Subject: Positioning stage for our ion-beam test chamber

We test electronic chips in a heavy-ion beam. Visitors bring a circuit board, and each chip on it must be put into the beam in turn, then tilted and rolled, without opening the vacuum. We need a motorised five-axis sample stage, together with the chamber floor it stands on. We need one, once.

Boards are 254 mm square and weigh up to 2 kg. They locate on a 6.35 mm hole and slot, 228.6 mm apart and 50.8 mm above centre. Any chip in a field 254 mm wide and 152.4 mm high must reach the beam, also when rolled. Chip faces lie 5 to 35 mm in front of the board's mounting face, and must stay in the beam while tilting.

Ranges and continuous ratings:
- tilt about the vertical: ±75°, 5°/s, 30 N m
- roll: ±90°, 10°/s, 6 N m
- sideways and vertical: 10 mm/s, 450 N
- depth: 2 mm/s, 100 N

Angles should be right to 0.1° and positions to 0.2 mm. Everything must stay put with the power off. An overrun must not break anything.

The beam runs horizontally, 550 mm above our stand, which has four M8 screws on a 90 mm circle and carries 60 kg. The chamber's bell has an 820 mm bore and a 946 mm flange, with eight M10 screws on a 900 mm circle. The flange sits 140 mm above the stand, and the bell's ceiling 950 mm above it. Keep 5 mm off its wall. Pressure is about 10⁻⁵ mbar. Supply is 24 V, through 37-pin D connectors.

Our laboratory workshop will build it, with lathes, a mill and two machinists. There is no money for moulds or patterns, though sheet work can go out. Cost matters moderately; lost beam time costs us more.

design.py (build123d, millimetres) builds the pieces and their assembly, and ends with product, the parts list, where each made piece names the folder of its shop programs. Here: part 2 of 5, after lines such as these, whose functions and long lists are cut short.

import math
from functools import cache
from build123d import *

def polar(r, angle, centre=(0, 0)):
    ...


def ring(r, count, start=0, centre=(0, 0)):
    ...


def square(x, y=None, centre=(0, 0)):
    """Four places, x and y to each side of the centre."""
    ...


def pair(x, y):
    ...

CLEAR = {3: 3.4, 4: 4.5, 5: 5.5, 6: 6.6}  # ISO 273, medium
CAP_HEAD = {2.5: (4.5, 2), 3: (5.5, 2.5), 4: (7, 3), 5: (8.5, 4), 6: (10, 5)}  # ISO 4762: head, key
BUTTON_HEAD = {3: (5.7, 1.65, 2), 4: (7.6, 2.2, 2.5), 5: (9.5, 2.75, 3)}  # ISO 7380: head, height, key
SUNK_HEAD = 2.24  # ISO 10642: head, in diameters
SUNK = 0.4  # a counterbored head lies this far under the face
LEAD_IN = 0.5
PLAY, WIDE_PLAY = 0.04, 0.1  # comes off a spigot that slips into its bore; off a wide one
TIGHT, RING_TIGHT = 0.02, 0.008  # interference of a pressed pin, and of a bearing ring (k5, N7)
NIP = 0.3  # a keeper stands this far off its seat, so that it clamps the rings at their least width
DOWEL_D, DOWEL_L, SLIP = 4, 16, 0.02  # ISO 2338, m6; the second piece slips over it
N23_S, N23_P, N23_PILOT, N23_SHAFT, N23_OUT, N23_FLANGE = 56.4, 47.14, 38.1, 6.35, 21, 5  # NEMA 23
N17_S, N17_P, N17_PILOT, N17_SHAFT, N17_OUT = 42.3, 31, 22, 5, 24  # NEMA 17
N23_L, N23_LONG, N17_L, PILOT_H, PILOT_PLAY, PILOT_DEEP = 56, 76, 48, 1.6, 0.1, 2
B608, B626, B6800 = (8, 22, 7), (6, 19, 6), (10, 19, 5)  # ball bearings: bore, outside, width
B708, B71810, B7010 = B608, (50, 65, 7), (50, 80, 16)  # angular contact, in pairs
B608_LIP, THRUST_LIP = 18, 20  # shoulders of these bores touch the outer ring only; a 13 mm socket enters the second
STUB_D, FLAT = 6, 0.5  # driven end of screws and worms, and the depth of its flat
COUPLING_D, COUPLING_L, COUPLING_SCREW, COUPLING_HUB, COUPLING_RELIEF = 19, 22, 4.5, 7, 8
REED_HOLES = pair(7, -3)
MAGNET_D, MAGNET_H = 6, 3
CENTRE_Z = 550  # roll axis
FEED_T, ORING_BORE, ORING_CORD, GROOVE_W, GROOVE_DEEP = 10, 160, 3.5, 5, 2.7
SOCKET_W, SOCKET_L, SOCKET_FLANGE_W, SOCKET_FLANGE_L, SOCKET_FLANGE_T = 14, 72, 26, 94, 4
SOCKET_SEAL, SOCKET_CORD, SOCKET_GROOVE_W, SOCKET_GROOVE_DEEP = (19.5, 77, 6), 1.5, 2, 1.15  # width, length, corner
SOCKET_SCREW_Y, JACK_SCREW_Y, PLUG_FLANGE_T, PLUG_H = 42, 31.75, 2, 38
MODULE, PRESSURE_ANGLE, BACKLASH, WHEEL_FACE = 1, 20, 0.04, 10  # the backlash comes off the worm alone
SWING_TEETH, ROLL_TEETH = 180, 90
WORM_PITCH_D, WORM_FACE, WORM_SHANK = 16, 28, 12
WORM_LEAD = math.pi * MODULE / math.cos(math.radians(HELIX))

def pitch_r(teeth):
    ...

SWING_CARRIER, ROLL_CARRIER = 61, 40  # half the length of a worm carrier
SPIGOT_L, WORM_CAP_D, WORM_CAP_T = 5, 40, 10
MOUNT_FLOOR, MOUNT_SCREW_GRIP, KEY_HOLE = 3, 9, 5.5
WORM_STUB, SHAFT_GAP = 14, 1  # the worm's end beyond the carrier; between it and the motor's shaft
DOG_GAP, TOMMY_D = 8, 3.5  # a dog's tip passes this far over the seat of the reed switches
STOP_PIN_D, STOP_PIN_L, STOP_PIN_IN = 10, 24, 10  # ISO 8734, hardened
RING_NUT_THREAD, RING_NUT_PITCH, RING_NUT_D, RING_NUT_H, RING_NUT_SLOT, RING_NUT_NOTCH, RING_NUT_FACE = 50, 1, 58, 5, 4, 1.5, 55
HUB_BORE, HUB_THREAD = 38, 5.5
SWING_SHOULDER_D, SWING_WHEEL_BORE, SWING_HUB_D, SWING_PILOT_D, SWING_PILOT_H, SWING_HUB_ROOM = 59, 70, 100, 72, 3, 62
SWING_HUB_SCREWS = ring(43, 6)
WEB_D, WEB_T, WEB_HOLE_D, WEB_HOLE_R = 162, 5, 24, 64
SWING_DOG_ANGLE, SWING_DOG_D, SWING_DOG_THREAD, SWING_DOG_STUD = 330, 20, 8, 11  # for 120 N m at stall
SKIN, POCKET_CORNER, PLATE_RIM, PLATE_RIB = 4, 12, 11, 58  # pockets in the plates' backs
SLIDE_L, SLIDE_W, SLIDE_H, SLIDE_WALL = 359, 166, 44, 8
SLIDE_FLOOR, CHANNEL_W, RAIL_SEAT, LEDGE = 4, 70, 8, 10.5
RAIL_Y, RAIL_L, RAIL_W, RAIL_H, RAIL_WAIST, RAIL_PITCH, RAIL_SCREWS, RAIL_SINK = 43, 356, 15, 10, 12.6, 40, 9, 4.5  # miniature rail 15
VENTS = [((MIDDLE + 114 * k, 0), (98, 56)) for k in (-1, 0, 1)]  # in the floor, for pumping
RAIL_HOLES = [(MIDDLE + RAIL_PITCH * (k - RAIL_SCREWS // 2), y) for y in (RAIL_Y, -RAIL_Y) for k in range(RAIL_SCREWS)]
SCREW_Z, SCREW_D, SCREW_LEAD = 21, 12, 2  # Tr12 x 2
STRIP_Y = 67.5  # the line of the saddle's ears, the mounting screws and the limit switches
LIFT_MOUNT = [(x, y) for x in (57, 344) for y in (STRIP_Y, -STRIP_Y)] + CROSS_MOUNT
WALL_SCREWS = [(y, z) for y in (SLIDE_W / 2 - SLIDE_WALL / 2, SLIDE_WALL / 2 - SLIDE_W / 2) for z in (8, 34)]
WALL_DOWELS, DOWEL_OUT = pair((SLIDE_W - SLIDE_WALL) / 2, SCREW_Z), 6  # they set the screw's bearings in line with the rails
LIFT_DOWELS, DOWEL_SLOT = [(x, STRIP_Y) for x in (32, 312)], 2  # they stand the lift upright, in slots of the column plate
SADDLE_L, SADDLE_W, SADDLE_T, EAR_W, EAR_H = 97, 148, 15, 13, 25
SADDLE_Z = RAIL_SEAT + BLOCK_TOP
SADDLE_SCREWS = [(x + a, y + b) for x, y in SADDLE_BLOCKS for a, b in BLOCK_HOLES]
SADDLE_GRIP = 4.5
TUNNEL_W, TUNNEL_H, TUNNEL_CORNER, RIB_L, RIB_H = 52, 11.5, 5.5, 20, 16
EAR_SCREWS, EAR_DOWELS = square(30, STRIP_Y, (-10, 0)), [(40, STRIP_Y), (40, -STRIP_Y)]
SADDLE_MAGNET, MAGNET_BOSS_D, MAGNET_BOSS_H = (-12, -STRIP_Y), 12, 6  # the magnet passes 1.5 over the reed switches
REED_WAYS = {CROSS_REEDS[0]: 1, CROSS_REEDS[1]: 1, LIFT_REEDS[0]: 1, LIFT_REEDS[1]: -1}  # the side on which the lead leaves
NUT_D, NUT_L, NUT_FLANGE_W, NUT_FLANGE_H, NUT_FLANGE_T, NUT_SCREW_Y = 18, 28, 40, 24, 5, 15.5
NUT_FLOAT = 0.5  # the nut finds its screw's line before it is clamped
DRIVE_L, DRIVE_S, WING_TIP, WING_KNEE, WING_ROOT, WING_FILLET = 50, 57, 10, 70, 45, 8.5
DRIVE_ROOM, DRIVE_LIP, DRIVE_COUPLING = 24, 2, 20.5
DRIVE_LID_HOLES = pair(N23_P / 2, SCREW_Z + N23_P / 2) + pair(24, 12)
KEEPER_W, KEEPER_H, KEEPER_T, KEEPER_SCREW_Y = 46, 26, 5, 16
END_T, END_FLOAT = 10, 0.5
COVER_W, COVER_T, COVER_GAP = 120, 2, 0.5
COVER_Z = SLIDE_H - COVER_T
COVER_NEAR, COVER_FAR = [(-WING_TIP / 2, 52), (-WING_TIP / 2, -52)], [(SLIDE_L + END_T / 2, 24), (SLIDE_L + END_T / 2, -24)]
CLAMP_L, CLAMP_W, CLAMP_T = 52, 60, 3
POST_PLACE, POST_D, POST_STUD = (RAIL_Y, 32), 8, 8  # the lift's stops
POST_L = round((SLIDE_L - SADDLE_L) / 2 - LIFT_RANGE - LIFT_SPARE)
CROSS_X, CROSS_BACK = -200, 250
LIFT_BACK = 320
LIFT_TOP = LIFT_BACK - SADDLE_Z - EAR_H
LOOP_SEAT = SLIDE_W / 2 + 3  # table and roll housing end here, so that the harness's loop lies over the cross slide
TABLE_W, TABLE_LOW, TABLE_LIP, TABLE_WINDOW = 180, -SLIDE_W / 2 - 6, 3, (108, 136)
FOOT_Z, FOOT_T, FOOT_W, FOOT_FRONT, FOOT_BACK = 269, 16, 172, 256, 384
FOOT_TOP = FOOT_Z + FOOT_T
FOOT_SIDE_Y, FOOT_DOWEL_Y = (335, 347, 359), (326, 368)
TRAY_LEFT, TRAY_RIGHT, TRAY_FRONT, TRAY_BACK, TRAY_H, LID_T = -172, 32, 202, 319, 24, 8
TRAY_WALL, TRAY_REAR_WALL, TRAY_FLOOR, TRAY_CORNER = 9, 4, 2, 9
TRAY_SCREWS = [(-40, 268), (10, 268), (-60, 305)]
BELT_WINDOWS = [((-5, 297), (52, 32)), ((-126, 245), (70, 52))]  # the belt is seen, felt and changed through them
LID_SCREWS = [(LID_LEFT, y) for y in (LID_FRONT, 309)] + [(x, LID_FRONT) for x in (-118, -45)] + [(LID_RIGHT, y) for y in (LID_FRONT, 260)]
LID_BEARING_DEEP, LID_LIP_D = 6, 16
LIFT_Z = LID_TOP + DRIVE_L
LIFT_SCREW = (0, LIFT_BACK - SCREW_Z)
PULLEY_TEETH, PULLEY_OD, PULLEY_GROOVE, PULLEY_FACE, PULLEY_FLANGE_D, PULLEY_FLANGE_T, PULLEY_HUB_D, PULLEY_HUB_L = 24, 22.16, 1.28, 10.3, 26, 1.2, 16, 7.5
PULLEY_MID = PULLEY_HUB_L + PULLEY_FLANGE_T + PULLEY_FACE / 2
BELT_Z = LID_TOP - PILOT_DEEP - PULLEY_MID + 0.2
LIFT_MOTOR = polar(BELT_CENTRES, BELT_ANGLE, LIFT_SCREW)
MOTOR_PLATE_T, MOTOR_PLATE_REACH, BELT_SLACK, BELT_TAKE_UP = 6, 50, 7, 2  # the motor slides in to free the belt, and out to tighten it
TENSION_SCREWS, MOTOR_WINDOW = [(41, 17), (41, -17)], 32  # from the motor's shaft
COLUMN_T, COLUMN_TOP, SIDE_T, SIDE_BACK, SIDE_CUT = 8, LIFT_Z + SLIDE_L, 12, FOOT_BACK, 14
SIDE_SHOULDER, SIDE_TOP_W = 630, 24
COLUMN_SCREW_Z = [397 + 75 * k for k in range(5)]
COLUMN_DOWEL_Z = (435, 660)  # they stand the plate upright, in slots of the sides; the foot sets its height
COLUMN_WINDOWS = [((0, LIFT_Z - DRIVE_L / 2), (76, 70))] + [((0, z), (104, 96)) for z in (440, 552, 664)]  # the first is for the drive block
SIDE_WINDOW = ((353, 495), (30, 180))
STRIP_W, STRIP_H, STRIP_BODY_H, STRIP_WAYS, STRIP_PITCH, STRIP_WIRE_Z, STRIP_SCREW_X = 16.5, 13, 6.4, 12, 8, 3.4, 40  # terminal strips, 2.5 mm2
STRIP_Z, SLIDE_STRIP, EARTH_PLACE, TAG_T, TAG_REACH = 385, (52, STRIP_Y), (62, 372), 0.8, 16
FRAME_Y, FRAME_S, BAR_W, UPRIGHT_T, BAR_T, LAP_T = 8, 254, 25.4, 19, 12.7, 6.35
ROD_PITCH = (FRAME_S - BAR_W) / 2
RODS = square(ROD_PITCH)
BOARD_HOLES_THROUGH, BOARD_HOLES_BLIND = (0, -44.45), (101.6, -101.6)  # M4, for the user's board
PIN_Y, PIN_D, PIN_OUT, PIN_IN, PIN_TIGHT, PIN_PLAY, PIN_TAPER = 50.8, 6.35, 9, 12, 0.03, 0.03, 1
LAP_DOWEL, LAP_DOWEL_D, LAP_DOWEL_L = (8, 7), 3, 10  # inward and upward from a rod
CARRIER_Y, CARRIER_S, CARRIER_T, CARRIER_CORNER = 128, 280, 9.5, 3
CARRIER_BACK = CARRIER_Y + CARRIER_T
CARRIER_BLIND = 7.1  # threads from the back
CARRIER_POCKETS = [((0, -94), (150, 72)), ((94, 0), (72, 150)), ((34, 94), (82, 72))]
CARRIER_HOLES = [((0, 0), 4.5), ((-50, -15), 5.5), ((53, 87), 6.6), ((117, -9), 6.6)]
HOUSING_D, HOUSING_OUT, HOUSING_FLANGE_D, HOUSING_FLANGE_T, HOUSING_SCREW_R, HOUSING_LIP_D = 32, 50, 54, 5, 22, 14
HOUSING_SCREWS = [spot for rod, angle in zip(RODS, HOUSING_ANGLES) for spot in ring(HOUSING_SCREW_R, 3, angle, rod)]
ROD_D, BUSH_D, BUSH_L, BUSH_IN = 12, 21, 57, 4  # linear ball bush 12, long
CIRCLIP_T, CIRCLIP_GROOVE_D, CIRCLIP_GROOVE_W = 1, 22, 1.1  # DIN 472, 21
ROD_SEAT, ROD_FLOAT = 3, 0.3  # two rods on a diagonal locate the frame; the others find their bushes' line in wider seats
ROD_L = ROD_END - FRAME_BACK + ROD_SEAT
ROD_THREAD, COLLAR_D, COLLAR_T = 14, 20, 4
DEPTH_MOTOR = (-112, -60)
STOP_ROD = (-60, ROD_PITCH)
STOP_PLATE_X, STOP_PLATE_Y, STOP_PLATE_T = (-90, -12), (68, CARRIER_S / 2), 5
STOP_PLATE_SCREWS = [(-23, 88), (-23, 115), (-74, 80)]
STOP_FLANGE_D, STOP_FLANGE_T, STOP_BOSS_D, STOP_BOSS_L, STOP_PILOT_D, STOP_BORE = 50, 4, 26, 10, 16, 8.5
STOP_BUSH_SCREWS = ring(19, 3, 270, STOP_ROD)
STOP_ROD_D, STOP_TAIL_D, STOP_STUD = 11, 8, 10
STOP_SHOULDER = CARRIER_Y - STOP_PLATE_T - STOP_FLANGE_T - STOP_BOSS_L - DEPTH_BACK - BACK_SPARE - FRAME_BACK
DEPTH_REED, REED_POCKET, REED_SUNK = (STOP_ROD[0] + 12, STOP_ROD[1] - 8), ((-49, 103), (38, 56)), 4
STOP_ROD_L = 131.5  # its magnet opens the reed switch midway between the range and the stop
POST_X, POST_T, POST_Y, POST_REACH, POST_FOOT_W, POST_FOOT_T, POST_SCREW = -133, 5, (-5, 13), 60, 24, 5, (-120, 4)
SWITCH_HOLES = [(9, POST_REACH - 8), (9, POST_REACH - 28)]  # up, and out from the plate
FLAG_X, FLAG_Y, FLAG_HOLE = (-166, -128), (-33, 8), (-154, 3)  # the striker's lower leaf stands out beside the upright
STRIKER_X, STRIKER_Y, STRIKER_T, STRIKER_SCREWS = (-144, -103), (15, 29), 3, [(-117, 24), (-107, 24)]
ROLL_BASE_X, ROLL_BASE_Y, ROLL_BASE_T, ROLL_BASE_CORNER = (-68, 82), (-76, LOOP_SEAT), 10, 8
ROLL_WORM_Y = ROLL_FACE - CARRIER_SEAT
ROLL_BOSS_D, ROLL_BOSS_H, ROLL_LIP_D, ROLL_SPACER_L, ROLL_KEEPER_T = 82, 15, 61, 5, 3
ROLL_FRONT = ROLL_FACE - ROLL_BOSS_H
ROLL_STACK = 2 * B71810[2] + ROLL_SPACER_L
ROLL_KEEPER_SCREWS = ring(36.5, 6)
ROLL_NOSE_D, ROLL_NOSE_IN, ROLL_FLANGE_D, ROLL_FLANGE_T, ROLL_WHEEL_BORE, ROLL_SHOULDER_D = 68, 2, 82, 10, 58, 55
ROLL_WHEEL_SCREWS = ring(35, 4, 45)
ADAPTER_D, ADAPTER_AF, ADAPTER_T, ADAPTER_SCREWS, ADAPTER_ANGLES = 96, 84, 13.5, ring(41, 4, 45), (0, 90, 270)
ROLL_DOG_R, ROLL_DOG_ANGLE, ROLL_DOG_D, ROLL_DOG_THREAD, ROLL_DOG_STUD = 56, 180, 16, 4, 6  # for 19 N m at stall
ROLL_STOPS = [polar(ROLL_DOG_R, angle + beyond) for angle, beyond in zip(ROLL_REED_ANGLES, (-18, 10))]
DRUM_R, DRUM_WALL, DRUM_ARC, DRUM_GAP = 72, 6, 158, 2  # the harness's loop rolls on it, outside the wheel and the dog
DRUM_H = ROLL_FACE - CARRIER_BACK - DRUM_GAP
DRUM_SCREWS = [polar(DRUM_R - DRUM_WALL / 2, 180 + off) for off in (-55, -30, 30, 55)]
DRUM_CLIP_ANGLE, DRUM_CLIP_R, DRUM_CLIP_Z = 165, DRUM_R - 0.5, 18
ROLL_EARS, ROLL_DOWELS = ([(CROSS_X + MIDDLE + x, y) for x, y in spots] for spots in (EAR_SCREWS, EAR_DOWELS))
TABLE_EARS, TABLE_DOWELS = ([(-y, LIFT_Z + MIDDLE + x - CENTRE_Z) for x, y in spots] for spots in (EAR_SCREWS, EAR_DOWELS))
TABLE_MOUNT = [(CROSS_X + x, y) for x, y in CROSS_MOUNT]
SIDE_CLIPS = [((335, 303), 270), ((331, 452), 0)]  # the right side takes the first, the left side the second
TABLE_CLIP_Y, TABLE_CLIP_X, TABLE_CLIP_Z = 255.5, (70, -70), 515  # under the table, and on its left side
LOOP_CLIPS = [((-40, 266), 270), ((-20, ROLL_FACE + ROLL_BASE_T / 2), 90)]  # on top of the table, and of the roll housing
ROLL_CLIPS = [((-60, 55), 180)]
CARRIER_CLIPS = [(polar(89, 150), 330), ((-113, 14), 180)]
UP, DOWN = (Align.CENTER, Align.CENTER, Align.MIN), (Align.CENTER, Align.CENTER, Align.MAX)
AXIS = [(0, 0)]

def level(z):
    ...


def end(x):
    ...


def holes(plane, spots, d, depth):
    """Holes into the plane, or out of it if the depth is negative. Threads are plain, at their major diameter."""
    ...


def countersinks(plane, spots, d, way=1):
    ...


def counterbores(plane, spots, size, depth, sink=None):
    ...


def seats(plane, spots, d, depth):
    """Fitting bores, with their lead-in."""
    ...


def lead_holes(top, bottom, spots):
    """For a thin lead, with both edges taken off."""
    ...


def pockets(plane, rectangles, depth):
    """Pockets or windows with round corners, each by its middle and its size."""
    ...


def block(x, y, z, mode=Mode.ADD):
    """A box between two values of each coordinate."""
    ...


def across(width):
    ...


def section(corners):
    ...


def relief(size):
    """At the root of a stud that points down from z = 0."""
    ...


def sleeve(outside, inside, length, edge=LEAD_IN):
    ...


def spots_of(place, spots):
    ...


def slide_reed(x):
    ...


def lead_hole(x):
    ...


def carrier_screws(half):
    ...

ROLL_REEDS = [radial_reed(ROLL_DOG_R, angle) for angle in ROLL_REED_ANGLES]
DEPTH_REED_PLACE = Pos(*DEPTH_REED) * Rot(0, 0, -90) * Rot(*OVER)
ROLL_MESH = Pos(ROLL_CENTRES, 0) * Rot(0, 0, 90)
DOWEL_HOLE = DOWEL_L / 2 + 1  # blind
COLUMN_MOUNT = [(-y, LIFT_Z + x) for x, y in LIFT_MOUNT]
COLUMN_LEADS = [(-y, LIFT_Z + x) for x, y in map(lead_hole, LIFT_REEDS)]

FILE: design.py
def make_column_plate():  # its y is the height
    with BuildPart() as plate:
        with BuildSketch():
            with Locations((0, (FOOT_TOP + COLUMN_TOP) / 2)):
                Rectangle(FOOT_W, COLUMN_TOP - FOOT_TOP)
        extrude(amount=-COLUMN_T)
        pockets(level(0), COLUMN_WINDOWS, COLUMN_T)
        holes(level(0), COLUMN_MOUNT, 5, COLUMN_T)
        with BuildSketch():
            with Locations(*[(-y, LIFT_Z + x) for x, y in LIFT_DOWELS]):
                SlotCenterToCenter(DOWEL_SLOT, DOWEL_D + PLAY, rotation=90)
        extrude(amount=-COLUMN_T, mode=Mode.SUBTRACT)
        lead_holes(0, -COLUMN_T, COLUMN_LEADS)
        holes(level(0), pair(STRIP_SCREW_X, STRIP_Z), 2.5, COLUMN_T)
        holes(level(0), [EARTH_PLACE], 4, COLUMN_T)
        for way in (1, -1):
            holes(end(way * FOOT_W / 2), [(z, -COLUMN_T / 2) for z in COLUMN_SCREW_Z], 4, way * 10)
            holes(end(way * FOOT_W / 2), [(z, -COLUMN_T / 2) for z in COLUMN_DOWEL_Z], DOWEL_D - TIGHT, way * DOWEL_HOLE)
    return plate.part


SIDE_PLATE_SCREWS = [(LIFT_BACK + COLUMN_T / 2, z) for z in COLUMN_SCREW_Z]
SIDE_FOOT_SCREWS = [(y, FOOT_Z + FOOT_T / 2) for y in FOOT_SIDE_Y]
SIDE_PLATE_DOWELS = [(LIFT_BACK + COLUMN_T / 2, z) for z in COLUMN_DOWEL_Z]
SIDE_FOOT_DOWELS = [(y, FOOT_Z + FOOT_T / 2) for y in FOOT_DOWEL_Y]


def make_column_side():  # its x is the depth, its y the height
    with BuildPart() as side:
        with BuildSketch():
            Polygon((LIFT_BACK, FOOT_Z), (SIDE_BACK - SIDE_CUT, FOOT_Z), (SIDE_BACK, FOOT_Z + SIDE_CUT), (SIDE_BACK, SIDE_SHOULDER),
                    (LIFT_BACK + SIDE_TOP_W, COLUMN_TOP), (LIFT_BACK, COLUMN_TOP), align=None)
            fillet(vertices(), 2)
        extrude(amount=SIDE_T)
        pockets(level(SIDE_T), [SIDE_WINDOW], SIDE_T)
        holes(level(SIDE_T), SIDE_PLATE_SCREWS, CLEAR[4], SIDE_T)
        holes(level(SIDE_T), SIDE_FOOT_SCREWS, CLEAR[5], SIDE_T)
        holes(level(SIDE_T), SIDE_FOOT_DOWELS, DOWEL_D + SLIP, SIDE_T)
        with BuildSketch():
            with Locations(*SIDE_PLATE_DOWELS):
                SlotCenterToCenter(DOWEL_SLOT, DOWEL_D + PLAY, rotation=90)
        extrude(amount=SIDE_T, mode=Mode.SUBTRACT)
        holes(level(SIDE_T), [screw for screw, _ in SIDE_CLIPS], 4, SIDE_T)
    return side.part


def tray_outline():
    with BuildSketch() as outline:
        with Locations(((TRAY_LEFT + TRAY_RIGHT) / 2, (TRAY_FRONT + TRAY_BACK) / 2)):
            RectangleRounded(TRAY_RIGHT - TRAY_LEFT, TRAY_BACK - TRAY_FRONT, 2)
    return outline.sketch


def make_belt_housing():
    with BuildPart() as tray:
        extrude(tray_outline(), TRAY_H)
        with BuildSketch(level(TRAY_FLOOR)):
            with Locations((TRAY_LEFT + TRAY_WALL, TRAY_FRONT + TRAY_WALL)):
                RectangleRounded(TRAY_RIGHT - TRAY_LEFT - 2 * TRAY_WALL, TRAY_BACK - TRAY_FRONT - TRAY_WALL - TRAY_REAR_WALL, TRAY_CORNER, align=Align.MIN)
        extrude(amount=TRAY_H, mode=Mode.SUBTRACT)
        pockets(level(TRAY_FLOOR), BELT_WINDOWS, TRAY_FLOOR)
        holes(end(TRAY_RIGHT), [(LIFT_SCREW[1], BELT_Z - PULLEY_MID + PULLEY_HUB_L / 2 - FOOT_TOP)], KEY_HOLE, 2 * TRAY_WALL)  # for the pulley's set screw
        holes(level(TRAY_FLOOR), TRAY_SCREWS, CLEAR[4], TRAY_FLOOR)
        holes(level(TRAY_H), LID_SCREWS, 4, 12)
    return tray.part


LID_BLOCK_SCREWS = [(-y, LIFT_BACK - z) for y, z in DRIVE_LID_HOLES]
LID_TENSION_SCREWS = spots_of(Pos(*LIFT_MOTOR), TENSION_SCREWS)
MOTOR_STROKE, STROKE_MIDDLE = BELT_SLACK + BELT_TAKE_UP, (BELT_SLACK - BELT_TAKE_UP) / 2
LID_SINK = BUTTON_HEAD[5][1] + SUNK


def make_belt_lid():  # its boss is a NEMA 23 pilot, in whose play the screw's third bearing lines it up; that bearing's outer ring floats
    with BuildPart() as lid:
        extrude(tray_outline(), -LID_T)
        with Locations(LIFT_SCREW):
            Cylinder(N23_PILOT / 2, PILOT_H, align=UP)
        chamfer(lid.edges().group_by(Axis.Z)[-1], 0.3)
        holes(level(0), LID_SCREWS, CLEAR[4], LID_T)
        pockets(level(0), [((LIFT_MOTOR[0] + STROKE_MIDDLE, LIFT_MOTOR[1]), (MOTOR_WINDOW + MOTOR_STROKE, MOTOR_WINDOW))], LID_T)
        holes(level(0), LID_TENSION_SCREWS, 5, LID_T)
        seats(level(PILOT_H), [LIFT_SCREW], B626[1], PILOT_H + LID_BEARING_DEEP + END_FLOAT)
        holes(level(0), [LIFT_SCREW], LID_LIP_D, LID_T)
        counterbores(level(-LID_T), LID_BLOCK_SCREWS, 5, -LID_T, LID_SINK)
    return lid.part


def make_lift_motor_plate():  # NEMA 23 face; it slides on the lid, and is clamped through its slots
    with BuildPart() as plate:
        with BuildSketch():
            with Locations((-N23_S / 2, 0)):
                RectangleRounded(N23_S / 2 + MOTOR_PLATE_REACH, N23_S, 4, align=(Align.MIN, Align.CENTER))
            with Locations(*[(x - STROKE_MIDDLE, y) for x, y in TENSION_SCREWS]):
                SlotCenterToCenter(MOTOR_STROKE, CLEAR[5], mode=Mode.SUBTRACT)
        extrude(amount=-MOTOR_PLATE_T)
        seats(level(0), AXIS, N23_PILOT + PILOT_PLAY, MOTOR_PLATE_T)
        holes(level(0), square(N23_P / 2), 4, MOTOR_PLATE_T)
    return plate.part


def make_lift_table():  # joins the lift's saddle to the cross slide, which rests on its lip
    thick, (loop_x, loop_y) = LIFT_TOP - CROSS_BACK, LOOP_CLIPS[0][0]
    with BuildPart() as table:
        block(across(TABLE_W), (TABLE_LOW, LOOP_SEAT), (-thick, 0))
        pockets(level(0), [((0, 0), TABLE_WINDOW)], thick)
        block(across(TABLE_W), (TABLE_LOW, -SLIDE_W / 2), (0, TABLE_LIP))
        counterbores(level(0), TABLE_EARS, 5, thick, thick - 10)
        holes(level(0), TABLE_DOWELS, DOWEL_D + SLIP, thick)
        holes(level(0), TABLE_MOUNT, 5, thick)
        holes(Plane.XZ.offset(-TABLE_LOW), [(x, CROSS_BACK - TABLE_CLIP_Y) for x in TABLE_CLIP_X], 4, 8)
        holes(end(-TABLE_W / 2), [(TABLE_CLIP_Z - CENTRE_Z, CROSS_BACK - TABLE_CLIP_Y)], 4, -8)
        holes(Plane.XZ.offset(-LOOP_SEAT), [(loop_x, CROSS_BACK - loop_y)], 4, -8)
    return table.part


# ================================================================ slides: lift and cross share these pieces
def make_slide_base():
    half, shoulder = SLIDE_W / 2, RAIL_Y + RAIL_W / 2
    with BuildPart() as base:
        with BuildSketch(Plane.YZ):
            Polygon((0, 0), (half, 0), (half, SLIDE_H), (half - SLIDE_WALL, SLIDE_H), (half - SLIDE_WALL, LEDGE), (shoulder, LEDGE), (shoulder, RAIL_SEAT),
                    (CHANNEL_W / 2, RAIL_SEAT), (CHANNEL_W / 2, SLIDE_FLOOR), (0, SLIDE_FLOOR), align=None)
            mirror(about=Plane.YZ)
        extrude(amount=SLIDE_L)
        pockets(level(SLIDE_FLOOR), VENTS, SLIDE_FLOOR)
        holes(level(RAIL_SEAT), RAIL_HOLES, 3, RAIL_SEAT)
        counterbores(level(LEDGE), LIFT_MOUNT, 5, LEDGE)
        holes(level(LEDGE), [spot for x in REED_WAYS for spot in spots_of(slide_reed(x), REED_HOLES)], 3, LEDGE)
        lead_holes(LEDGE, 0, [lead_hole(x) for x in REED_WAYS])
        holes(level(LEDGE), [(SLIDE_STRIP[0] + x, y) for x, y in pair(STRIP_SCREW_X, SLIDE_STRIP[1])], 2.5, LEDGE)
        holes(level(LEDGE), LIFT_DOWELS, DOWEL_D - TIGHT, LEDGE)
        for x, way in ((0, -1), (SLIDE_L, 1)):
            holes(end(x), WALL_SCREWS, 4, way * 12)
            holes(end(x), WALL_DOWELS, DOWEL_D - TIGHT, way * (DOWEL_L - DOWEL_OUT + 1))
    return base.part


DRIVE_KEY_X = (-DRIVE_COUPLING - COUPLING_SCREW, -DRIVE_COUPLING - COUPLING_L + COUPLING_SCREW)
SCREW_AXIS = [(0, SCREW_Z)]
DRIVE_MOTOR_HOLES = square(N23_P / 2, centre=SCREW_AXIS[0])


def make_drive_block():  # NEMA 23 face
    outline = [(0, SLIDE_W / 2), (-WING_TIP, SLIDE_W / 2), (-WING_TIP, WING_KNEE), (-WING_ROOT, DRIVE_S / 2), (-DRIVE_L, DRIVE_S / 2)]
    with BuildPart() as drive:
        with BuildSketch():
            Polygon(*outline, *[(x, -y) for x, y in outline[::-1]], align=None)
            fillet([v for v in vertices() if abs(abs(v.Y) - WING_KNEE) < 0.01 or abs(v.X + WING_ROOT) < 0.01], WING_FILLET)
        extrude(amount=COVER_Z)
        block((-DRIVE_L, 0), across(DRIVE_S), (SCREW_Z - DRIVE_S / 2, SCREW_Z + DRIVE_S / 2))
        seats(end(0), SCREW_AXIS, B708[1], 2 * B708[2] - NIP)
        holes(end(0), SCREW_AXIS, THRUST_LIP, DRIVE_L)
        holes(end(-DRIVE_L), SCREW_AXIS, DRIVE_ROOM, 2 * B708[2] + DRIVE_LIP - DRIVE_L)
        seats(end(-DRIVE_L), SCREW_AXIS, N23_PILOT + PILOT_PLAY, -PILOT_DEEP)
        holes(end(-DRIVE_L), DRIVE_MOTOR_HOLES + DRIVE_LID_HOLES[2:], 5, -12)
        holes(end(0), WALL_SCREWS, CLEAR[4], WING_TIP)
        holes(end(0), WALL_DOWELS, DOWEL_D + SLIP, WING_TIP)
        holes(end(0), pair(KEEPER_SCREW_Y, SCREW_Z), 4, 9)
        holes(end(0), [POST_PLACE], 4, 9)
        holes(level(COVER_Z), COVER_NEAR, 3, 7)
        holes(level(SCREW_Z + DRIVE_S / 2), [(x, 0) for x in DRIVE_KEY_X], KEY_HOLE, DRIVE_S / 2)
    return drive.part


def make_bearing_keeper():
    with BuildPart() as keeper:
        with BuildSketch():
            RectangleRounded(KEEPER_W, KEEPER_H, 4)
            Circle(B608_LIP / 2, mode=Mode.SUBTRACT)
            with Locations(*pair(KEEPER_SCREW_Y, 0)):
                Circle(CLEAR[4] / 2, mode=Mode.SUBTRACT)
        extrude(amount=KEEPER_T)
    return keeper.part


def make_end_plate():  # its x lies across the slide, its z along it; the screw's far bearing floats in it
    with BuildPart() as plate:
        block(across(SLIDE_W), (0, SLIDE_H), (0, END_T))
        block(across(COVER_W + 2 * COVER_GAP), (COVER_Z, SLIDE_H), (0, END_T), Mode.SUBTRACT)
        seats(level(0), SCREW_AXIS, B608[1], -B608[2] - 2 * END_FLOAT)
        holes(level(0), SCREW_AXIS, B608_LIP, 1 - END_T)
        holes(level(END_T), WALL_SCREWS, CLEAR[4], END_T)
        holes(level(0), WALL_DOWELS, DOWEL_D + SLIP, -DOWEL_OUT - 0.5)
        holes(level(END_T), [POST_PLACE], 4, END_T)
        holes(Plane.XZ.offset(-COVER_Z), [(y, END_T / 2) for _, y in COVER_FAR], 3, -8)
    return plate.part


def make_saddle():  # the blocks' tops lie on z = 0
    with BuildPart() as saddle:
        Box(SADDLE_L, SADDLE_W, SADDLE_T, align=UP)
        with Locations((0, STRIP_Y), (0, -STRIP_Y)):
            Box(SADDLE_L, EAR_W, EAR_H, align=UP)
        block((-RIB_L, 0), across(TUNNEL_W), (-RIB_H, 0))
        with Locations(SADDLE_MAGNET):
            Cylinder(MAGNET_BOSS_D / 2, MAGNET_BOSS_H, align=DOWN)
        with BuildSketch():
            with Locations((SADDLE_L / 2, 0), (-RIB_L - SADDLE_L / 2, 0)):
                RectangleRounded(SADDLE_L, TUNNEL_W, TUNNEL_CORNER)
        extrude(amount=TUNNEL_H, mode=Mode.SUBTRACT)
        seats(end(0), [(0, SCREW_Z - SADDLE_Z)], NUT_D + NUT_FLOAT, RIB_L)
        holes(end(0), pair(NUT_SCREW_Y, SCREW_Z - SADDLE_Z), 4, RIB_L)
        counterbores(level(SADDLE_T), SADDLE_SCREWS, 3, SADDLE_T, SADDLE_T - SADDLE_GRIP)
        holes(level(EAR_H), EAR_SCREWS, 5, EAR_H)
        holes(level(EAR_H), EAR_DOWELS, DOWEL_D - TIGHT, EAR_H)
        holes(level(-MAGNET_BOSS_H), [SADDLE_MAGNET], MAGNET_D + 0.1, -MAGNET_H)
    return saddle.part


STOP_POST = [(0, -POST_STUD), (2, -POST_STUD, LEAD_IN), (2, 0), (POST_D / 2, 0), (POST_D / 2, POST_L, LEAD_IN), (0, POST_L)]


def make_stop_post():  # M4 stud; shortens the lift's travel
    with BuildPart() as post:
        revolve(section(STOP_POST), Axis.Z)
        relief(4)
        holes(end(POST_D), [(0, POST_L / 2)], TOMMY_D, 2 * POST_D)
    return post.part


def make_slide_cover():
    with BuildPart() as cover:
        with BuildSketch():
            with Locations((-WING_TIP, 0)):
                Rectangle(WING_TIP + SLIDE_L + END_T, COVER_W, align=(Align.MIN, Align.CENTER))
                Rectangle(WING_TIP + COVER_GAP, DRIVE_S + 2 * COVER_GAP, align=(Align.MIN, Align.CENTER), mode=Mode.SUBTRACT)
            with Locations(*COVER_NEAR, *COVER_FAR):
                Circle(CLEAR[3] / 2, mode=Mode.SUBTRACT)
        extrude(amount=COVER_T)
    return cover.part


def make_cover_clamp():
    with BuildPart() as clamp:
        with BuildSketch():
            with Locations((SLIDE_L + END_T - CLAMP_L / 2, 0)):
                RectangleRounded(CLAMP_L, CLAMP_W, 2)
            with Locations(*COVER_FAR):
                Circle(CLEAR[3] / 2, mode=Mode.SUBTRACT)
        extrude(amount=CLAMP_T)
        countersinks(level(CLAMP_T), COVER_FAR, 3 * SUNK_HEAD)  # the roll housing passes over the heads
    return clamp.part


# ================================================================ roll
def make_roll_housing():
    with BuildPart() as housing:
        with BuildSketch():
            with Locations((sum(ROLL_BASE_X) / 2, sum(ROLL_BASE_Y) / 2)):
                RectangleRounded(ROLL_BASE_X[1] - ROLL_BASE_X[0], ROLL_BASE_Y[1] - ROLL_BASE_Y[0], ROLL_BASE_CORNER)
        extrude(amount=-ROLL_BASE_T)
        Cylinder(ROLL_BOSS_D / 2, ROLL_BOSS_H - NIP, align=UP)
        seats(level(ROLL_BOSS_H - NIP), AXIS, B71810[1], ROLL_STACK - NIP)
        holes(level(0), AXIS, ROLL_LIP_D, ROLL_BASE_T)
        holes(level(ROLL_BOSS_H), ROLL_KEEPER_SCREWS, 3, 9)
        counterbores(level(0), ROLL_EARS, 5, ROLL_BASE_T)
        holes(level(0), ROLL_DOWELS, DOWEL_D + SLIP, ROLL_BASE_T)
        counterbores(level(-ROLL_BASE_T), DRUM_SCREWS, 3, -ROLL_BASE_T)
        holes(level(0), spots_of(ROLL_MESH, carrier_screws(ROLL_CARRIER)), 5, ROLL_BASE_T)
        holes(level(0), [spot for reed in ROLL_REEDS for spot in spots_of(reed, REED_HOLES)], 3, ROLL_BASE_T)
        holes(level(0), ROLL_STOPS, STOP_PIN_D - TIGHT, ROLL_BASE_T)
        holes(level(0), [screw for screw, _ in ROLL_CLIPS], 4, ROLL_BASE_T)
        holes(Plane.XZ.offset(-LOOP_SEAT), [(LOOP_CLIPS[1][0][0], -ROLL_BASE_T / 2)], 4, -8)
    return housing.part


ROLL_SPACER = sleeve(B71810[1] - 0.2, ROLL_LIP_D, ROLL_SPACER_L, 0.2)
ROLL_SLEEVE = sleeve(RING_NUT_FACE, B71810[0] + 0.2, ROLL_SPACER_L, 0.2)
ROLL_KEEPER = sleeve(ROLL_BOSS_D, ROLL_LIP_D, ROLL_KEEPER_T, 0.2)


def make_roll_spacer():
    with BuildPart() as spacer:
        revolve(section(ROLL_SPACER), Axis.Z)
    return spacer.part


def make_roll_sleeve():  # between the inner rings; as long as the spacer, so that the pair keeps the preload that is ground into it
    with BuildPart() as spacer:
        revolve(section(ROLL_SLEEVE), Axis.Z)
    return spacer.part


def make_roll_keeper():
    with BuildPart() as keeper:
        revolve(section(ROLL_KEEPER), Axis.Z)
        holes(level(ROLL_KEEPER_T), ROLL_KEEPER_SCREWS, CLEAR[3], ROLL_KEEPER_T)
        countersinks(level(ROLL_KEEPER_T), ROLL_KEEPER_SCREWS, 3 * SUNK_HEAD)
    return keeper.part


# along the hub, from the middle of the wheel toward the carrier plate
HUB_NOSE, HUB_SHOULDER = ROLL_WORM_Y - CARRIER_BACK + ROLL_NOSE_IN, ROLL_WORM_Y - ROLL_FRONT
HUB_END, HUB_SCREW_Z = HUB_SHOULDER - ROLL_STACK - HUB_THREAD, ROLL_WORM_Y - CARRIER_BACK - ADAPTER_T / 2
ROLL_HUB = [(HUB_BORE / 2, HUB_END, LEAD_IN), (B71810[0] / 2, HUB_END, LEAD_IN), (B71810[0] / 2, HUB_SHOULDER), (ROLL_SHOULDER_D / 2, HUB_SHOULDER, 0.3),
            (ROLL_SHOULDER_D / 2, -WHEEL_FACE / 2), ((ROLL_WHEEL_BORE - PLAY) / 2, -WHEEL_FACE / 2, LEAD_IN), ((ROLL_WHEEL_BORE - PLAY) / 2, WHEEL_FACE / 2),
            (ROLL_FLANGE_D / 2, WHEEL_FACE / 2, LEAD_IN), (ROLL_FLANGE_D / 2, WHEEL_FACE / 2 + ROLL_FLANGE_T, LEAD_IN),
            ((ROLL_NOSE_D - PLAY) / 2, WHEEL_FACE / 2 + ROLL_FLANGE_T), ((ROLL_NOSE_D - PLAY) / 2, HUB_NOSE, LEAD_IN), (HUB_BORE / 2, HUB_NOSE, LEAD_IN)]


def radial(angle, r, z):
    """The plane that faces outward at that angle."""
    return Plane(origin=(*polar(r, angle), z), x_dir=(0, 0, 1), z_dir=(*polar(1, angle), 0))


def make_roll_hub():  # M50 x 1 at its rear end
    with BuildPart() as hub:
        revolve(section(ROLL_HUB), Axis.Z)
        holes(level(WHEEL_FACE / 2), ROLL_WHEEL_SCREWS, 4, -8)
        for angle in ADAPTER_ANGLES:
            holes(radial(angle, ROLL_NOSE_D / 2, HUB_SCREW_Z), AXIS, 5, ROLL_NOSE_D / 2 - 10)
    return hub.part


def make_cable_drum():  # open toward the worm, and where the driver reaches the hub's screws
    with BuildPart() as drum:
        with BuildSketch():
            SlotArc(CenterArc((0, 0), DRUM_R - DRUM_WALL / 2, 180 - DRUM_ARC / 2, DRUM_ARC, mode=Mode.PRIVATE), DRUM_WALL)
            with PolarLocations(DRUM_CLIP_R, 1, DRUM_CLIP_ANGLE):  # a flat for the clip
                Rectangle(DRUM_WALL, DRUM_R, align=(Align.MIN, Align.CENTER), mode=Mode.SUBTRACT)
        extrude(amount=DRUM_H)
        holes(level(0), DRUM_SCREWS, 3, -9)
        holes(radial(DRUM_CLIP_ANGLE, DRUM_CLIP_R, DRUM_CLIP_Z), AXIS, 4, DRUM_WALL)
    return drum.part


def make_plate_adapter():  # lets the carrier plate go on and off from the front
    with BuildPart() as adapter:
        with BuildSketch():
            Circle(ADAPTER_D / 2)
            Rectangle(ADAPTER_AF, ADAPTER_AF, mode=Mode.INTERSECT)
        extrude(amount=-ADAPTER_T)
        seats(level(-ADAPTER_T), AXIS, ROLL_NOSE_D, -ADAPTER_T)
        counterbores(level(-ADAPTER_T), ADAPTER_SCREWS, 4, -ADAPTER_T, ADAPTER_T - 6.5)
        for angle in ADAPTER_ANGLES:
            holes(radial(angle, ADAPTER_AF / 2, -ADAPTER_T / 2), AXIS, CLEAR[5], 12)
    return adapter.part


# ================================================================ carrier and depth axis
DEPTH_MOTOR_SCREWS = square(N23_P / 2, centre=DEPTH_MOTOR)


def make_carrier_plate():  # NEMA 23 face
    with BuildPart() as plate:
        with BuildSketch():
            RectangleRounded(CARRIER_S, CARRIER_S, CARRIER_CORNER)
        extrude(amount=-CARRIER_T)
        pockets(level(-SKIN), CARRIER_POCKETS, CARRIER_T)
        pockets(level(REED_SUNK - CARRIER_T), [REED_POCKET], CARRIER_T)
        seats(level(-CARRIER_T), RODS, HOUSING_D, -CARRIER_T)
        holes(level(0), HOUSING_SCREWS + DEPTH_MOTOR_SCREWS + STOP_PLATE_SCREWS + [POST_SCREW], 4, CARRIER_T)
        seats(level(0), [DEPTH_MOTOR], N23_PILOT + PILOT_PLAY, PILOT_DEEP)
        holes(level(0), [DEPTH_MOTOR, STOP_ROD], 10, CARRIER_T)
        holes(level(0), spots_of(DEPTH_REED_PLACE, REED_HOLES), 3, CARRIER_T)
        for spot, d in CARRIER_HOLES:
            holes(level(0), [spot], d, CARRIER_T)
        seats(level(-CARRIER_T), AXIS, ROLL_NOSE_D, -ROLL_NOSE_IN)
        holes(level(-CARRIER_T), ADAPTER_SCREWS + [polar(ROLL_DOG_R, ROLL_DOG_ANGLE)] + [screw for screw, _ in CARRIER_CLIPS], 4, -CARRIER_BLIND)
    return plate.part


HOUSING_FRONT = HOUSING_OUT + CARRIER_T
GUIDE_HOUSING = [(HOUSING_LIP_D / 2, -HOUSING_FLANGE_T, 0.3), (HOUSING_FLANGE_D / 2, -HOUSING_FLANGE_T, LEAD_IN), (HOUSING_FLANGE_D / 2, 0, 0.3),
                 ((HOUSING_D - PLAY) / 2, 0), ((HOUSING_D - PLAY) / 2, HOUSING_FRONT, 1), (BUSH_D / 2, HOUSING_FRONT, LEAD_IN),
                 (BUSH_D / 2, HOUSING_FRONT - BUSH_IN - BUSH_L), (HOUSING_LIP_D / 2, HOUSING_FRONT - BUSH_IN - BUSH_L)]


def make_guide_housing():  # its flange lies behind the carrier plate
    with BuildPart() as housing:
        revolve(section(GUIDE_HOUSING), Axis.Z)
        holes(level(HOUSING_FRONT - BUSH_IN), AXIS, CIRCLIP_GROOVE_D, -CIRCLIP_GROOVE_W)
        holes(level(0), ring(HOUSING_SCREW_R, 3), CLEAR[4], HOUSING_FLANGE_T)
    return housing.part

GUIDE_ROD = [(0, -ROD_L), (ROD_D / 2, -ROD_L, 0.8), (ROD_D / 2, 0, 0.8), (0, 0)]
ROD_COLLAR = sleeve(COLLAR_D, CLEAR[5], COLLAR_T, 0.3)


def make_guide_rod():
    with BuildPart() as rod:
        revolve(section(GUIDE_ROD), Axis.Z)
        holes(level(0), AXIS, 5, ROD_THREAD)
        holes(level(-ROD_L), AXIS, 5, -ROD_THREAD)
    return rod.part


def make_rod_collar():  # stops the frame on its way out
    with BuildPart() as collar:
        revolve(section(ROD_COLLAR), Axis.Z)
    return collar.part


LAP_DOWELS = square(ROD_PITCH - LAP_DOWEL[0], ROD_PITCH + LAP_DOWEL[1])


def upright(side):
    x = side * ROD_PITCH
    with BuildPart() as bar:
        block((x - BAR_W / 2, x + BAR_W / 2), across(FRAME_S), (-UPRIGHT_T, 0))
        with Locations((x, ROD_PITCH, -UPRIGHT_T), (x, -ROD_PITCH, -UPRIGHT_T)):  # laps for the bars
            Box(BAR_W, BAR_W, LAP_T, align=UP, mode=Mode.SUBTRACT)
        counterbores(level(0), [rod for rod in RODS if rod[0] == x], 5, UPRIGHT_T)
        holes(level(LAP_T - UPRIGHT_T), [spot for spot in LAP_DOWELS if spot[0] * side > 0], LAP_DOWEL_D - TIGHT, -5)
        holes(level(0), [(x, y) for y in BOARD_HOLES_THROUGH], 4, UPRIGHT_T)
        holes(level(0), [(x, y) for y in BOARD_HOLES_BLIND], 4, 8)
        holes(level(0), [(x, PIN_Y)], PIN_D, UPRIGHT_T)
        if side < 0:
            holes(level(0), [DEPTH_MOTOR], 4, UPRIGHT_T)
            holes(level(0), STRIKER_SCREWS, 3, UPRIGHT_T)
    return bar.part


def make_left_upright():
    return upright(-1)


def make_right_upright():
    return upright(1)


def cross_bar(side):  # its back lies on z = 0
    y = side * ROD_PITCH
    with BuildPart() as bar:
        block(across(FRAME_S), (y - BAR_W / 2, y + BAR_W / 2), (0, LAP_T))
        block(across(FRAME_S - 2 * BAR_W), (y - BAR_W / 2, y + BAR_W / 2), (0, BAR_T))
        holes(level(LAP_T), pair(ROD_PITCH, y), CLEAR[5], LAP_T)
        seats(level(0), [(y, y)], ROD_D + SLIP, -ROD_SEAT)
        seats(level(0), [(-y, y)], ROD_D + ROD_FLOAT, -ROD_SEAT)
        holes(level(LAP_T), [spot for spot in LAP_DOWELS if spot[1] * side > 0], LAP_DOWEL_D + SLIP, LAP_T)
        if side > 0:
            holes(level(BAR_T), [STOP_ROD], 6, BAR_T)
    return bar.part


def make_top_bar():
    return cross_bar(1)


def make_bottom_bar():
    return cross_bar(-1)


PIN_ROOT_R, PIN_TIP_R = (PIN_D + PIN_TIGHT) / 2, (PIN_D - PIN_PLAY) / 2
LOCATING_PIN = [(0, -PIN_IN), (PIN_ROOT_R, -PIN_IN, LEAD_IN), (PIN_ROOT_R, -PIN_TAPER), (PIN_TIP_R, 0), (PIN_TIP_R, PIN_OUT, 1.2), (0, PIN_OUT)]


def make_locating_pin():  # its free end slips into the 1/4 inch hole, or the 1/4 inch slot, of the user's mounting frame
    with BuildPart() as pin:
        revolve(section(LOCATING_PIN), Axis.Z)
    return pin.part


def make_stop_plate():
    with BuildPart() as plate:
        with BuildSketch():
            with Locations((sum(STOP_PLATE_X) / 2, sum(STOP_PLATE_Y) / 2)):
                RectangleRounded(STOP_PLATE_X[1] - STOP_PLATE_X[0], STOP_PLATE_Y[1] - STOP_PLATE_Y[0], 2)
        extrude(amount=STOP_PLATE_T)
        seats(level(STOP_PLATE_T), [STOP_ROD], STOP_PILOT_D, STOP_PLATE_T)
        holes(level(STOP_PLATE_T), STOP_PLATE_SCREWS, CLEAR[4], STOP_PLATE_T)
        holes(level(STOP_PLATE_T), STOP_BUSH_SCREWS, 4, STOP_PLATE_T)
    return plate.part


STOP_BUSH = [(STOP_BORE / 2, 0.5 - STOP_PLATE_T, 0.3), ((STOP_PILOT_D - PLAY) / 2, 0.5 - STOP_PLATE_T, LEAD_IN), ((STOP_PILOT_D - PLAY) / 2, 0),
             (STOP_FLANGE_D / 2, 0, 0.3), (STOP_FLANGE_D / 2, STOP_FLANGE_T, LEAD_IN), (STOP_BOSS_D / 2, STOP_FLANGE_T),
             (STOP_BOSS_D / 2, STOP_FLANGE_T + STOP_BOSS_L, 1), (STOP_BORE / 2, STOP_FLANGE_T + STOP_BOSS_L, 0.3)]


def make_stop_bush():
    with BuildPart() as bush:
        revolve(section(STOP_BUSH), Axis.Z)
        holes(level(STOP_FLANGE_T), [(x - STOP_ROD[0], y - STOP_ROD[1]) for x, y in STOP_BUSH_SCREWS], CLEAR[4], STOP_FLANGE_T)
    return bush.part


STOP_ROD_LINE = [(0, -STOP_STUD), (3, -STOP_STUD, 0.6), (3, 0), (STOP_ROD_D / 2, 0, 0.3), (STOP_ROD_D / 2, STOP_SHOULDER, 0.3), (STOP_TAIL_D / 2, STOP_SHOULDER),
                 (STOP_TAIL_D / 2, STOP_ROD_L, 0.2), (MAGNET_D / 2 + 0.05, STOP_ROD_L), (MAGNET_D / 2 + 0.05, STOP_ROD_L - MAGNET_H), (0, STOP_ROD_L - MAGNET_H)]


def make_stop_rod():  # M6 stud; its shoulder stops the frame on its way back, its magnet works the outer limit
    with BuildPart() as rod:
        revolve(section(STOP_ROD_LINE), Axis.Z)
        relief(6)
        holes(end(STOP_ROD_D), [(0, STOP_STUD)], TOMMY_D, 2 * STOP_ROD_D)
    return rod.part


def make_switch_post():
    with BuildPart() as post:
        with BuildSketch(Plane.XZ.offset(-POST_Y[1])):
            Polygon((POST_X, 0), (POST_X + POST_FOOT_W, 0), (POST_X + POST_FOOT_W, POST_FOOT_T), (POST_X + POST_T, POST_FOOT_T),
                    (POST_X + POST_T, POST_REACH), (POST_X, POST_REACH), align=None)
            fillet([v for v in vertices() if (v.X, v.Y) == (POST_X + POST_T, POST_FOOT_T)], 4.2)
        extrude(amount=POST_Y[1] - POST_Y[0])
        holes(level(POST_FOOT_T), [POST_SCREW], CLEAR[4], POST_FOOT_T)
        holes(end(POST_X), SWITCH_HOLES, 3, -POST_T)
    return post.part


def make_switch_striker():
    (left, stem), (low, shoulder), (head, right), (under, top) = FLAG_X, FLAG_Y, STRIKER_X, STRIKER_Y
    with BuildPart() as striker:
        with BuildSketch():
            Polygon((left, low), (stem, low), (stem, under), (right, under), (right, top), (head, top), (head, shoulder), (left, shoulder), align=None)
            fillet(vertices(), 2)
            with Locations(*STRIKER_SCREWS, FLAG_HOLE):
                Circle(CLEAR[3] / 2, mode=Mode.SUBTRACT)
        extrude(amount=STRIKER_T)
    return striker.part


# ================================================================ bought worm sets
WORM_TIP_R, WORM_ROOT_R, HOB_R = (WORM_PITCH_D / 2 + k * MODULE for k in (1, -1.25, 1.25))
WORM_ROOT_W = WORM_LEAD / 2 + BACKLASH - 2.5 * MODULE * math.tan(math.radians(PRESSURE_ANGLE))
WORM_FLAT_L = 9


def flank_angle(r, at, z, way):
    """From the middle of a gap to the flank that a hob of the worm's form leaves, at radius `at` and height z."""
    cuts, span = [], math.degrees(math.acos((r + WORM_PITCH_D / 2 - math.sqrt(HOB_R ** 2 - z ** 2)) / at))
    for turn in (span * k / 40 for k in range(-40, 41)):
        x, y = polar(at, turn)
        inward = r + WORM_PITCH_D / 2 - x
        half_tooth = WORM_LEAD / 4 - (math.hypot(inward, z) - WORM_PITCH_D / 2) * math.tan(math.radians(PRESSURE_ANGLE))
        cuts.append(turn - math.degrees((y - way * half_tooth - WORM_LEAD * math.atan2(z, inward) / math.tau) / r))
    return max(cuts) if way > 0 else min(cuts)


def tooth_outline(teeth, z):
    """The teeth at one height, with a gap on +x. Root and tip rise toward the faces, round the worm."""
    r = pitch_r(teeth)
    root = r + WORM_PITCH_D / 2 - math.sqrt(HOB_R ** 2 - z ** 2) + 0.01
    tip = r + MODULE * (1 + 2 * (z / WHEEL_FACE) ** 2)
    flanks = [[(at, flank_angle(r, at, z, way)) for at in (root, (root + tip) / 2, tip)] for way in (-1, 1)]
    edges = []
    for k in range(teeth):
        before, after, following = ([(*polar(at, angle + 360 * gap / teeth), z) for at, angle in flanks[side]] for gap, side in ((k, 0), (k, 1), (k + 1, 0)))
        edges += [Edge.make_three_point_arc(*before[::-1]), Edge.make_line(before[0], after[0]), Edge.make_three_point_arc(*after), Edge.make_line(after[2], following[2])]
    return Wire(edges)


def throated_disc(teeth):
    return Solid.make_loft([tooth_outline(teeth, k * WHEEL_FACE / 4) for k in range(-2, 3)])


WEB_HOLES = ring(WEB_HOLE_R, 6, SWING_DOG_ANGLE)


def make_swing_wheel():  # ordered bored, relieved and drilled
    with BuildPart() as wheel:
        add(throated_disc(SWING_TEETH))
        seats(level(WHEEL_FACE / 2), AXIS, SWING_WHEEL_BORE, WHEEL_FACE)
        holes(level(-WHEEL_FACE / 2), AXIS, WEB_D, WEB_T - WHEEL_FACE)
        holes(level(WHEEL_FACE / 2), WEB_HOLES, WEB_HOLE_D, WHEEL_FACE)
        holes(level(WHEEL_FACE / 2), SWING_HUB_SCREWS, CLEAR[5], WHEEL_FACE)
    return wheel.part


def make_roll_wheel():  # ordered bored and drilled
    with BuildPart() as wheel:
        add(throated_disc(ROLL_TEETH))
        seats(level(WHEEL_FACE / 2), AXIS, ROLL_WHEEL_BORE, WHEEL_FACE)
        seats(level(-WHEEL_FACE / 2), AXIS, ROLL_WHEEL_BORE, -WHEEL_FACE)
        counterbores(level(-WHEEL_FACE / 2), ROLL_WHEEL_SCREWS, 4, -WHEEL_FACE)
    return wheel.part


def worm_blank(half):
    """Along z, with the driven end at -z."""
    seat = (B708[0] + RING_TIGHT) / 2
    shoulder, journal, face = half - SPIGOT_L - B708[2], half - SPIGOT_L + 0.5, WORM_FACE / 2
    slope = WORM_TIP_R - WORM_SHANK / 2
    upper = [(WORM_TIP_R, face - slope), (WORM_SHANK / 2, face), (WORM_SHANK / 2, shoulder, 0.3), (seat, shoulder), (seat, journal, LEAD_IN)]
    lower = [(r, -z, *edge) for r, z, *edge in upper[::-1]]
    return [(0, -half - WORM_STUB), (STUB_D / 2, -half - WORM_STUB, LEAD_IN), (STUB_D / 2, -journal), *lower, *upper, (0, journal)]


def worm(half):
    """Single start, right hand; a tooth points to +y at z = 0."""
    top = WORM_TIP_R + 0.2
    flare = (top - WORM_ROOT_R) * math.tan(math.radians(PRESSURE_ANGLE))
    with BuildPart() as turn:
        with BuildLine() as path:
            Helix(WORM_LEAD, WORM_LEAD, WORM_PITCH_D / 2)
        with BuildSketch(Plane.XZ):
            Polygon((WORM_ROOT_R, -WORM_ROOT_W / 2), (top, -WORM_ROOT_W / 2 - flare), (top, WORM_ROOT_W / 2 + flare), (WORM_ROOT_R, WORM_ROOT_W / 2), align=None)
        sweep(path=path.line, is_frenet=True)
    with BuildPart() as shaft:
        revolve(section(worm_blank(half)), Axis.Z)
        for k in range(-5, 5):
            add(turn.part.moved(Pos(0, 0, (k + 0.5) * WORM_LEAD) * Rot(0, 0, 90)), mode=Mode.SUBTRACT)
        block(across(STUB_D), (-STUB_D, FLAT - STUB_D / 2), (-half - WORM_STUB, -half - WORM_STUB + WORM_FLAT_L), Mode.SUBTRACT)
    return shaft.part


def make_swing_worm():
    return worm(SWING_CARRIER)


def make_roll_worm():
    return worm(ROLL_CARRIER)


# ================================================================ other bought parts
def shank(d, length):
    return [(0, -length), (d / 2, -length, 0.12 * d)]


def hexagon_socket(z, key, depth):
    with BuildSketch(level(z - depth)) as sketch:
        RegularPolygon(key / 2, 6, major_radius=False)
    extrude(sketch.sketch, depth, dir=(0, 0, 1), mode=Mode.SUBTRACT)


@cache
def make_cap_screw(d, length):  # ISO 4762
    head, key = CAP_HEAD[d]
    with BuildPart() as screw:
        revolve(section([*shank(d, length), (d / 2, 0), (head / 2, 0), (head / 2, d, 0.1 * d), (0, d)]), Axis.Z)
        hexagon_socket(d, key, 0.55 * d)
    return screw.part


@cache
def make_button_screw(d, length):  # ISO 7380
    head, high, key = BUTTON_HEAD[d]
    with BuildPart() as screw:
        with BuildSketch(Plane.XZ):
            with BuildLine():
                Polyline((0.65 * key, high), (0, high), (0, -length), (0.38 * d, -length), (d / 2, 0.12 * d - length), (d / 2, 0), (head / 2, 0), (head / 2, 0.15 * high))
                RadiusArc((head / 2, 0.15 * high), (0.65 * key, high), -0.65 * head)
            make_face()
        revolve(axis=Axis.Z)
        hexagon_socket(high, key, 0.6 * high)
    return screw.part


@cache
def make_sunk_screw(d, length):  # ISO 10642
    with BuildPart() as screw:
        revolve(section([*shank(d, length), (d / 2, (1 - SUNK_HEAD) * d / 2), (SUNK_HEAD * d / 2, 0), (0, 0)]), Axis.Z)
        hexagon_socket(0, BUTTON_HEAD[d][2], 0.4 * d)
    return screw.part


@cache
def make_set_screw(d, length):  # ISO 4026
    with BuildPart() as screw:
        revolve(section([*shank(d, length), (d / 2, 0), (0, 0)]), Axis.Z)
        hexagon_socket(0, d / 2, 0.39 * length)
    return screw.part


def make_thin_nut(d, flats, high):  # ISO 4035
    with BuildPart() as nut:
        with BuildSketch():
            RegularPolygon(flats / 2, 6, major_radius=False)
            Circle(d / 2, mode=Mode.SUBTRACT)
        extrude(amount=high)
        revolve(section([(0, 0), (0.6 * flats, 0, 0.1 * flats), (0.6 * flats, high, 0.1 * flats), (0, high)]), Axis.Z, mode=Mode.INTERSECT)
    return nut.part


@cache
def make_pin(d, length, edge):  # dowel pins and disc magnets
    with BuildPart() as pin:
        revolve(section([(0, 0), (d / 2, 0, edge), (d / 2, length, edge), (0, length)]), Axis.Z)
    return pin.part


def race(size):
    """Outside of a shielded bearing's inner ring."""
    return size[0] + 0.32 * (size[1] - size[0])


def raceway(size, r):
    """The groove in which the balls hold the two rings together."""
    return [(r, 0.3 * size[2]), (r - 0.08 * size[2], 0.5 * size[2]), (r, 0.7 * size[2])]


@cache
def make_inner_ring(size):
    with BuildPart() as inner:
        revolve(section([(size[0] / 2, 0, 0.3), (race(size) / 2, 0), *raceway(size, race(size) / 2), (race(size) / 2, size[2]), (size[0] / 2, size[2], 0.3)]), Axis.Z)
    return inner.part


@cache
def make_outer_ring(size):  # with its balls and shields
    inside, lip, outside, width = race(size) / 2 + 0.05, size[1] / 2 - 0.16 * (size[1] - size[0]), size[1] / 2, size[2]
    with BuildPart() as outer:
        revolve(section([(inside, 0.3), (lip, 0.3), (lip, 0), (outside, 0, 0.3), (outside, width, 0.3), (lip, width), (lip, width - 0.3), (inside, width - 0.3),
                         *raceway(size, inside)[::-1]]), Axis.Z)
    return outer.part


def make_o_ring():  # against the groove's inner wall; squeezed 23% when fitted, drawn round
    with BuildPart() as seal:
        Torus((ORING_BORE + ORING_CORD) / 2, ORING_CORD / 2)
    return seal.part


def socket_band(width):
    """Round the window of a socket, on the line of its seal."""
    with BuildSketch() as band:
        RectangleRounded(SOCKET_SEAL[0] + width, SOCKET_SEAL[1] + width, SOCKET_SEAL[2] + width / 2)
        RectangleRounded(SOCKET_SEAL[0] - width, SOCKET_SEAL[1] - width, SOCKET_SEAL[2] - width / 2, mode=Mode.SUBTRACT)
    return band.sketch


def make_socket_seal():  # an O-ring in the flange's groove; squeezed 23% when fitted, drawn round
    with BuildPart() as seal:
        with BuildSketch():
            RectangleRounded(*SOCKET_SEAL)
            path = wire()
        with BuildSketch(Plane(path @ 0, z_dir=path % 0)) as cord:
            Circle(SOCKET_CORD / 2)
        sweep(cord.sketch, path)
    return seal.part


def make_feedthrough_socket():  # hermetic D-subminiature 37; its flange seals on the air side at z = 0
    with BuildPart() as socket:
        for width, length, corner, z, high in ((SOCKET_W, SOCKET_L, 3.5, 0, FEED_T), (SOCKET_FLANGE_W, SOCKET_FLANGE_L, 4, 0, -SOCKET_FLANGE_T),
                                               (9, 56, 2.5, -SOCKET_FLANGE_T, -6)):
            with BuildSketch(level(z)):
                RectangleRounded(width, length, corner)
            extrude(amount=high)
        extrude(socket_band(SOCKET_GROOVE_W), -SOCKET_GROOVE_DEEP, mode=Mode.SUBTRACT)
        with BuildSketch(level(FEED_T)):
            Trapezoid(56, 8.6, 80, rotation=90)
        extrude(amount=-6, mode=Mode.SUBTRACT)
        holes(level(0), [(0, SOCKET_SCREW_Y), (0, -SOCKET_SCREW_Y)], CLEAR[3], SOCKET_FLANGE_T)
        holes(level(FEED_T), [(0, JACK_SCREW_Y), (0, -JACK_SCREW_Y)], 3, 7)
    return socket.part


def make_harness_plug():  # D-subminiature 37 with its hood
    with BuildPart() as plug:
        with BuildSketch():
            Trapezoid(55.6, 8.3, 80, rotation=90)
        extrude(amount=-5.8)
        with BuildSketch():
            RectangleRounded(12.5, 69.4, 1)
        extrude(amount=PLUG_FLANGE_T)
        with BuildSketch(Plane.YZ):
            Polygon((-27, PLUG_FLANGE_T), (27, PLUG_FLANGE_T), (27, 16), (11, PLUG_H), (-11, PLUG_H), (-27, 16), align=None)
        extrude(amount=8, both=True)
        holes(level(PLUG_FLANGE_T), [(0, JACK_SCREW_Y), (0, -JACK_SCREW_Y)], CLEAR[3], PLUG_FLANGE_T)
    return plug.part


# side, length, pitch of the holes, pilot, shaft, its length, front cap, rear cap
SLIDE_STEPPER, SWING_STEPPER = ((N23_S, length, N23_P, N23_PILOT, N23_SHAFT, N23_OUT, N23_FLANGE, 14) for length in (N23_L, N23_LONG))
ROLL_STEPPER = N17_S, N17_L, N17_P, N17_PILOT, N17_SHAFT, N17_OUT, 8, 9
LEAD_D, LEAD_OUT = 1.3, 6


def stepper_slice(stepper, top, tall, flange=False):
    side, _, pitch = stepper[:3]
    with BuildPart() as part:
        block(across(side), across(side), (top - tall, top))
        chamfer(part.edges().filter_by(Axis.Z), 4)
        if side == N17_S or flange:  # the size 17 is held by long screws in place of its tie screws
            holes(level(top), square(pitch / 2), CLEAR[3] if side == N17_S else 5.1, tall)
        else:
            holes(level(top), square(pitch / 2), 9.6, tall)
            with Locations((0, 0, top)), PolarLocations(pitch / math.sqrt(2), 4, 45):
                Box(side, 9.6, tall, align=(Align.MIN, Align.CENTER, Align.MAX), mode=Mode.SUBTRACT)
    return part.part


def stepper_lead(stepper):
    side, length, *_, rear = stepper
    return 0, -side / 2 - LEAD_OUT, rear / 2 - length
